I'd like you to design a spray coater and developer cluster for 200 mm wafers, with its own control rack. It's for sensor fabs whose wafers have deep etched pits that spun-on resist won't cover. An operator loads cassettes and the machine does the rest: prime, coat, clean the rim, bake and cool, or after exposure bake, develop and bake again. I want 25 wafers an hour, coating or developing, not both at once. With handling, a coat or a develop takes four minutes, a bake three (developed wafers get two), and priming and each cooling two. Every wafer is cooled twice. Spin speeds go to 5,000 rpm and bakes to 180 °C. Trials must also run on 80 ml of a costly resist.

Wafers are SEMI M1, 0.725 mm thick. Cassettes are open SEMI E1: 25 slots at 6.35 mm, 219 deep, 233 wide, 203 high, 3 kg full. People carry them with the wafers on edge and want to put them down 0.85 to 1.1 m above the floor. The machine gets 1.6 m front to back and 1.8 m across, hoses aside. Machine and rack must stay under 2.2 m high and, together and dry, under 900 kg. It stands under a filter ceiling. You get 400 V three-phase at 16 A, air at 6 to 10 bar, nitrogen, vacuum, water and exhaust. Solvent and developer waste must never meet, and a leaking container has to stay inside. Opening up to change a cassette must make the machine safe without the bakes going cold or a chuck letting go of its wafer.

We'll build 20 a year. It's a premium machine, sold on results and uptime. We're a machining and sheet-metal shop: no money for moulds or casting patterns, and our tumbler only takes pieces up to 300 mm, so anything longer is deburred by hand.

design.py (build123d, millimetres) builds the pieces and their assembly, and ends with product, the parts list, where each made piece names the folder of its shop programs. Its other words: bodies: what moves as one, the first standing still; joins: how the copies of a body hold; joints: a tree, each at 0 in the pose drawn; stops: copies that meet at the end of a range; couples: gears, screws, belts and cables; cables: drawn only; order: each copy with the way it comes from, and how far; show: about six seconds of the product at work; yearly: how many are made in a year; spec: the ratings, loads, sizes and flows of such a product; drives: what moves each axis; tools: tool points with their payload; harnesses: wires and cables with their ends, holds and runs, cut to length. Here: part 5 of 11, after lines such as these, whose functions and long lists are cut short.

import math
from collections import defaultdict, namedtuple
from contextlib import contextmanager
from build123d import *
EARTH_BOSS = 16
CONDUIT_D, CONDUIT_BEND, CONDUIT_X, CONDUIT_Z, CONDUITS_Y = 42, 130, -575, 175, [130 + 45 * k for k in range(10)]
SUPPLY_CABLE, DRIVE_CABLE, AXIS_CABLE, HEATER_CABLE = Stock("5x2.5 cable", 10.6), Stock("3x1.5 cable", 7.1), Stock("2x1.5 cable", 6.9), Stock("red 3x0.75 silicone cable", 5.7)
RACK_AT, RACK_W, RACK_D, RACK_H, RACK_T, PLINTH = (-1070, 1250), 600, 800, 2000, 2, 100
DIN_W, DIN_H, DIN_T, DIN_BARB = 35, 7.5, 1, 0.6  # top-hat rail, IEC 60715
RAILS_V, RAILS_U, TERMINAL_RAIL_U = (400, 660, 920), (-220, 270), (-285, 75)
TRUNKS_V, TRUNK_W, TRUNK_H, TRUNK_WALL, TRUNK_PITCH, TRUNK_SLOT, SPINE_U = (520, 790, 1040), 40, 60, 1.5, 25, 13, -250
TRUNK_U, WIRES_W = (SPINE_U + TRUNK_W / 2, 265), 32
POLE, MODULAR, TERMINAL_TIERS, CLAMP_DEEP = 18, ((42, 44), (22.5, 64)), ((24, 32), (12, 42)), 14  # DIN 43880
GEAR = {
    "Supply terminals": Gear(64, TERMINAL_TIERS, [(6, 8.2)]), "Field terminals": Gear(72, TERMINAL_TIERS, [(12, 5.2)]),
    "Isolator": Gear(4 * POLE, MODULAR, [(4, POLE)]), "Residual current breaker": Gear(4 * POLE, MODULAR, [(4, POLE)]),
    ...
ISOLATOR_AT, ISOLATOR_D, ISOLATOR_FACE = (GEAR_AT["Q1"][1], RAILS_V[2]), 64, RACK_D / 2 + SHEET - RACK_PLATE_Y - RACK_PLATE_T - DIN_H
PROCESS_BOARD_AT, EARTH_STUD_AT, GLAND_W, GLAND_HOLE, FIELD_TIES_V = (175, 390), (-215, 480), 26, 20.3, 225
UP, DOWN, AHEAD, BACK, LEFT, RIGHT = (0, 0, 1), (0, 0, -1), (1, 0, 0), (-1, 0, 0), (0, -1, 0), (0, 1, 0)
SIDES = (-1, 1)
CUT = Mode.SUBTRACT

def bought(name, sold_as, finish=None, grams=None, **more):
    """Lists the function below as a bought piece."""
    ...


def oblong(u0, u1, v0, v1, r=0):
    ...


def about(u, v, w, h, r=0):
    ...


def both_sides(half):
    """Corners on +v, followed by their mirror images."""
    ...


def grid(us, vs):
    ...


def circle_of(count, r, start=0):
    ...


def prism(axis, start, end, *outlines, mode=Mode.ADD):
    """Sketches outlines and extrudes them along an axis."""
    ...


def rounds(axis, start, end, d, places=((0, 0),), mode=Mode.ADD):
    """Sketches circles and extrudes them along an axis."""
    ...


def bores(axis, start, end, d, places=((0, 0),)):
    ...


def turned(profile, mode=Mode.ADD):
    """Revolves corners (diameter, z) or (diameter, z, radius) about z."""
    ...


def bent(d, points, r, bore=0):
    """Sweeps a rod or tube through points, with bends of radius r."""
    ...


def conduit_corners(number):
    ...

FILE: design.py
def make_conduit(number):
    with BuildPart() as part:
        bent(CONDUIT_D, conduit_corners(number), CONDUIT_BEND, 36)
        rounds("x", CONDUIT_X - 12, CONDUIT_X, CONDUIT_D + 2.5, [(0, CONDUIT_Z)])
        rounds("x", CONDUIT_X + 2.05, CONDUIT_X + 5, CONDUIT_D + 1, [(0, CONDUIT_Z)])
        bores("x", CONDUIT_X - 12, CONDUIT_X + 10, 36, [(0, CONDUIT_Z)])
    return part.part


# ---------------------------------------------------------------- switchgear


def ways_u(ways, pitch):
    return [(k - (ways - 1) / 2) * pitch for k in range(ways)]


def din_rail(span):
    with BuildPart() as part:
        half = [(0, 13.5), (DIN_H - DIN_T, 13.5), (DIN_H - DIN_T, DIN_W / 2), (DIN_H, DIN_W / 2), (DIN_H, 13.5 - DIN_T), (DIN_T, 13.5 - DIN_T)]
        prism("x", *span, [(v, w) for w, v in both_sides(half)])
    return part.part


@bought("Gear rail", "top-hat rail 35 x 7.5, IEC 60715, 490 long", "zinc steel", 170, material="galvanised steel DX51D")
def make_gear_rail():
    return din_rail(RAILS_U)


@bought("Terminal rail", "top-hat rail 35 x 7.5, IEC 60715, 360 long", "zinc steel", 125, material="galvanised steel DX51D")
def make_terminal_rail():
    return din_rail(TERMINAL_RAIL_U)


def trunking(axis, start, end):
    """A channel with its lid clipped on."""
    half = TRUNK_W / 2
    prism(axis, start, end, oblong(-half, half, 0, TRUNK_H))
    prism(axis, start, end, oblong(TRUNK_WALL - half, half - TRUNK_WALL, TRUNK_WALL, TRUNK_H - TRUNK_WALL), *[about(s * half, TRUNK_H - 3, 1, 0.6) for s in SIDES], mode=CUT)


@bought("Wire duct", "wide-slot wiring duct 40 x 60 with lid, PVC, self-adhesive, 495 long", "grey plastic", 210)
def make_wire_duct():
    with BuildPart() as part:
        trunking("x", *TRUNK_U)
        prism("y", -TRUNK_W, TRUNK_W, *[about(u, 33, TRUNK_SLOT, 44) for u in range(-200, 251, TRUNK_PITCH)], mode=CUT)
    return part.part


@bought("Riser duct", "solid-wall wiring duct 40 x 60 with lid, PVC, self-adhesive, 560 long", "grey plastic", 260)
def make_riser_duct():
    """Its wall is broken out where the other ducts meet it."""
    with BuildPart() as part:
        trunking("y", TRUNKS_V[0] - TRUNK_W / 2, TRUNKS_V[-1] + TRUNK_W / 2)
        prism("x", 0, TRUNK_W, *[about(v, 30, TRUNK_W - 4, 50) for v in TRUNKS_V], mode=CUT)
    return part.part


def rail_gear(name):
    """A housing that snaps on a top-hat rail, whose face is z = 0, with the mouths and screws of its terminals."""
    wide, tiers, rows = GEAR[name]
    half = [(0, DIN_W / 2), (-DIN_T, DIN_W / 2), (-DIN_T, DIN_W / 2 - DIN_BARB), (-5, DIN_W / 2 + 1)]
    for (high, deep), behind in zip(tiers, (-5, *[deep for _, deep in tiers])):
        half += [(behind, high), (deep, high, 1.5)]
    prism("x", -wide / 2, wide / 2, [(c[1], c[0], *c[2:]) for c in both_sides(half)])
    for (high, deep), (ways, pitch) in zip(tiers, rows):
        mouth = min(pitch - 1.5, 5)
        for s in SIDES:
            bores("y", s * (high - 9), s * high, mouth, grid(ways_u(ways, pitch), [deep - CLAMP_DEEP]))
        screws = grid(ways_u(ways, pitch), (6 - high, high - 6))
        bores("z", deep - 3, deep, mouth, screws)
        prism("z", deep - 4, deep - 3, *[about(u, v, mouth - 1, 0.8) for u, v in screws], mode=CUT)


def gear_front(name, places, w, h, proud):
    """Levers, lamps or fuse carriers on a housing's front."""
    deep = GEAR[name].tiers[-1][1]
    prism("z", deep, deep + proud, *[about(u, v, w, h) for u, v in places])


def pole_seams(name):
    """The joints between the slices that a housing is stacked from."""
    _, tiers, ((ways, pitch), *_) = GEAR[name]
    high, deep = tiers[-1]
    if ways > 1:
        prism("z", deep - 2, deep, *[about(u, 0, 0.4, 2 * high) for u in ways_u(ways - 1, pitch)], mode=CUT)


def terminal_strip(name):
    with BuildPart() as part:
        rail_gear(name)
        pole_seams(name)
    return part.part


@bought("Supply terminals", "terminal strip 6 mm2, 400 V 41 A: three lines, neutral and two earths that grip the rail, with end clamps", "#b9bcb8 plastic", 110)
def make_supply_terminals():
    return terminal_strip("Supply terminals")


@bought("Field terminals", "terminal strip 12 x 2.5 mm2, 400 V 24 A, with bridged neutrals, earths that grip the rail, and end clamps", "#b9bcb8 plastic", 120)
def make_field_terminals():
    return terminal_strip("Field terminals")


@bought("Fuse block", "24 V distribution: four bridged fuse terminals (way 1 spare, ways 2 to 4 of 10, 5 and 10 A) and four bridged 0 V terminals, with end clamps", "dark grey plastic", 130)
def make_fuse_block():
    with BuildPart() as part:
        rail_gear("Fuse block")
        pole_seams("Fuse block")
        gear_front("Fuse block", grid(ways_u(*GEAR["Fuse block"].rows[0])[:4], [0]), 5, 40, 12)
    return part.part


ISOLATOR = "main switch, four poles, 400 V 25 A, with padlockable handle"


@bought("Isolator", ISOLATOR, "#e8c41c plastic", 260)
def make_isolator():
    with BuildPart() as part:
        rail_gear("Isolator")
        turned([(8.2, MODULAR[1][1]), (24, MODULAR[1][1]), (24, ISOLATOR_FACE - 10), (ISOLATOR_D, ISOLATOR_FACE - 6), (ISOLATOR_D, ISOLATOR_FACE + 4, 2), (8.2, ISOLATOR_FACE + 4)])
    return part.part


@bought("Isolator handle", ISOLATOR, "#d8202a plastic", 60)
def make_isolator_handle():
    """Drawn switched on."""
    foot = ISOLATOR_FACE + 4
    with BuildPart() as part:
        turned([(0, MODULAR[1][1] + 1), (8, MODULAR[1][1] + 1), (8, foot), (46, foot), (46, foot + 8, 3), (0, foot + 8)])
        prism("z", foot + 4, foot + 28, about(0, 0, 12, 56, 5))
        bores("x", -6, 6, 8, [(-18, foot + 18)])
    return part.part


def breaker(name):
    with BuildPart() as part:
        rail_gear(name)
        pole_seams(name)
        gear_front(name, [(0, 4)], GEAR[name].wide - 5, 7, 9)
    return part.part


@bought("Residual current breaker", "residual current breaker, four poles, 400 V 25 A 30 mA, type B", "white plastic", 420)
def make_residual_current_breaker():
    return breaker("Residual current breaker")


@bought("Control breaker", "circuit breaker C10, one pole, 230 V", "white plastic", 120)
def make_control_breaker():
    return breaker("Control breaker")


@bought("Heater breaker", "circuit breaker B10, two poles, 400 V", "white plastic", 240)
def make_heater_breaker():
    return breaker("Heater breaker")


@bought("Drive breaker", "circuit breaker C10, three poles, 400 V", "white plastic", 360)
def make_drive_breaker():
    return breaker("Drive breaker")


@bought("Contactor", "contactor, three poles, 400 V 18 A, with a 10 A make and a mirror break contact, coil 24 V 5 W with suppressor", "dark grey plastic", 490)
def make_contactor():
    with BuildPart() as part:
        rail_gear("Contactor")
        gear_front("Contactor", [(0, 0)], 16, 8, 2)
    return part.part


@bought("Heater relay", "solid-state relay with heat sink, four channels of 230 V 5 A, zero-crossing, inputs 24 V", "black anodised aluminium", 750)
def make_heater_relay():
    with BuildPart() as part:
        rail_gear("Heater relay")
        gear_front("Heater relay", grid(ways_u(11, 8.6), [0]), 2, 48, 45)
    return part.part


@bought("Power supply", "rail power supply 230 V to 24 V 20 A, 480 W", "aluminium", 1500)
def make_power_supply():
    high, deep = GEAR["Power supply"].tiers[-1]
    with BuildPart() as part:
        rail_gear("Power supply")
        for s in SIDES:
            prism("y", s * (high - 3), s * high, *[about(u, deep - 40, 4, 60) for u in ways_u(9, 8)], mode=CUT)
        gear_front("Power supply", [(25, 30)], 4, 4, 1)
    return part.part

@bought("Safety controller", "safety controller 24 V 6 W for five two-channel circuits, with monitored manual reset, two undelayed 10 A outputs of two contacts in series, "
        "three undelayed two-channel safe-stop outputs, delayed contactor and guard-lock outputs", "#e8c41c plastic", 520)
def make_safety_controller():
    with BuildPart() as part:
        rail_gear("Safety controller")
        gear_front("Safety controller", grid(ways_u(10, 10), (-26, 26)), 3, 3, 1)
    return part.part


@bought("Supply gland", "snap-in cable gland M20 with strain relief, for 7 to 13 mm", "light grey plastic", 12)
def make_supply_gland():
    """It stands on z = 0."""
    neck, under = GLAND_HOLE - 0.1, -RACK_T - 0.05
    with BuildPart() as part:
        turned([(SUPPLY_CABLE.d, -8), (19, -8), (GLAND_HOLE + 1, under), (neck, under), (neck, 0), (26, 0), (26, 4), (22, 4), (22, 28, 5), (SUPPLY_CABLE.d, 28)])
        prism("z", 10, 20, circle_of(6, 14))
        bores("z", 10, 20, SUPPLY_CABLE.d)
    return part.part


def earth_stud(foot):
    """The lug lies between collar and nut."""
    with BuildPart() as part:
        turned([(0, -foot), (14, -foot), (14, 4), (6, 4), (6, 14), (0, 14)])
        prism("z", 5.2, 10.4, circle_of(6, 5.8))
    return part.part


@bought("Earth stud", "weld-on earthing stud M6, stainless, with collar and nut", "stainless steel", 9, material="stainless steel 304")
def make_earth_stud():
    return earth_stud(0)


@bought("Earth boss", "weld-on earthing boss M6, stainless, with stud and nut", "stainless steel", 29, material="stainless steel 304")
def make_earth_boss():
    return earth_stud(EARTH_BOSS)


# ---------------------------------------------------------------- placing and fastening

PLACES, PLACE, BODY = defaultdict(list), {}, {}
SCREWS, SLOTTED = {}, set()
ORDER, JOINS, JOINTS, STOPS, COUPLES, DRIVES, TUBES, HARNESSES = [], [], [], [], [], [], [], []
BENCH = [ORDER]  # the list of steps being written: the machine's, or a group's
HOME = Location()
DRESSED = object()  # marks a run that the fitter bends by hand


def seat(at, out=UP, x=None):
    """A place whose z points out of a face."""
    return Plane(at, x_dir=x or (RIGHT if abs(out[0]) > 0.9 else AHEAD), z_dir=out).location


def upright(at, out):
    """A place on a wall: z out of it, y up."""
    return seat(at, out, tuple(Vector(UP).cross(Vector(out))))


def spot(frame, *point):
    return [round(v, 4) + 0 for v in (frame * Pos(*point)).position]


def heading(frame, way):
    return [round(v, 6) + 0 for v in (frame * Pos(*way)).position - frame.position]


def enter(name, place, body):
    PLACES[name].append(place)
    copy = f"{name}-{len(PLACES[name])}"
    PLACE[copy], BODY[copy] = place, body
    return copy


def named(*names):
    return [copy for copy in PLACE if copy.rpartition("-")[0] in names]


def last(name):
    return f"{name}-{len(PLACES[name])}"


def step(copies, way, travel):
    BENCH[-1].append({"put": copies, "from": list(way), "travel": travel} if BENCH[-1] else {"put": copies})
    return copies


def put(name, place=HOME, way=UP, body="frame", travel=80):
    """One copy, in a step of its own."""
    return step([enter(name, place, body)], way, travel)[0]


def put_all(name, places, way=UP, body="frame", travel=80):
    return step([enter(name, place, body) for place in places], way, travel)


def put_unit(place, way, *parts, travel=80):
    """The parts (name, body) of one bought unit."""
    return step([enter(name, place, body) for name, body in parts], way, travel)


@contextmanager
def aside(name, way=UP, travel=80):
    """What is put inside is built on the bench, and goes in as one."""
    BENCH.append([])
    yield BENCH[-1]
    steps = BENCH.pop()
    first = not BENCH[-1]
    BENCH[-1] += [{"group": name, "steps": steps}, {"put": ["@" + name], **({} if first else {"from": list(way), "travel": travel})}]


def by_path(*moves):
    """The last step comes in by several straight moves, listed from its place outward."""
    BENCH[-1][-1] = {"put": BENCH[-1][-1]["put"], "path": [list(move) for move in moves]}


def member(name, start, along, wide=None, way=UP, travel=80):
    """A base profile; screws in its slots go into the tapped floor, without slot nuts."""
    copy = put(name, seat(start, along, wide), way, travel=travel)
    SLOTTED.add(copy)
    return copy


def join(kind, first, *others):
    JOINS.extend([first, other, kind] for other in others)
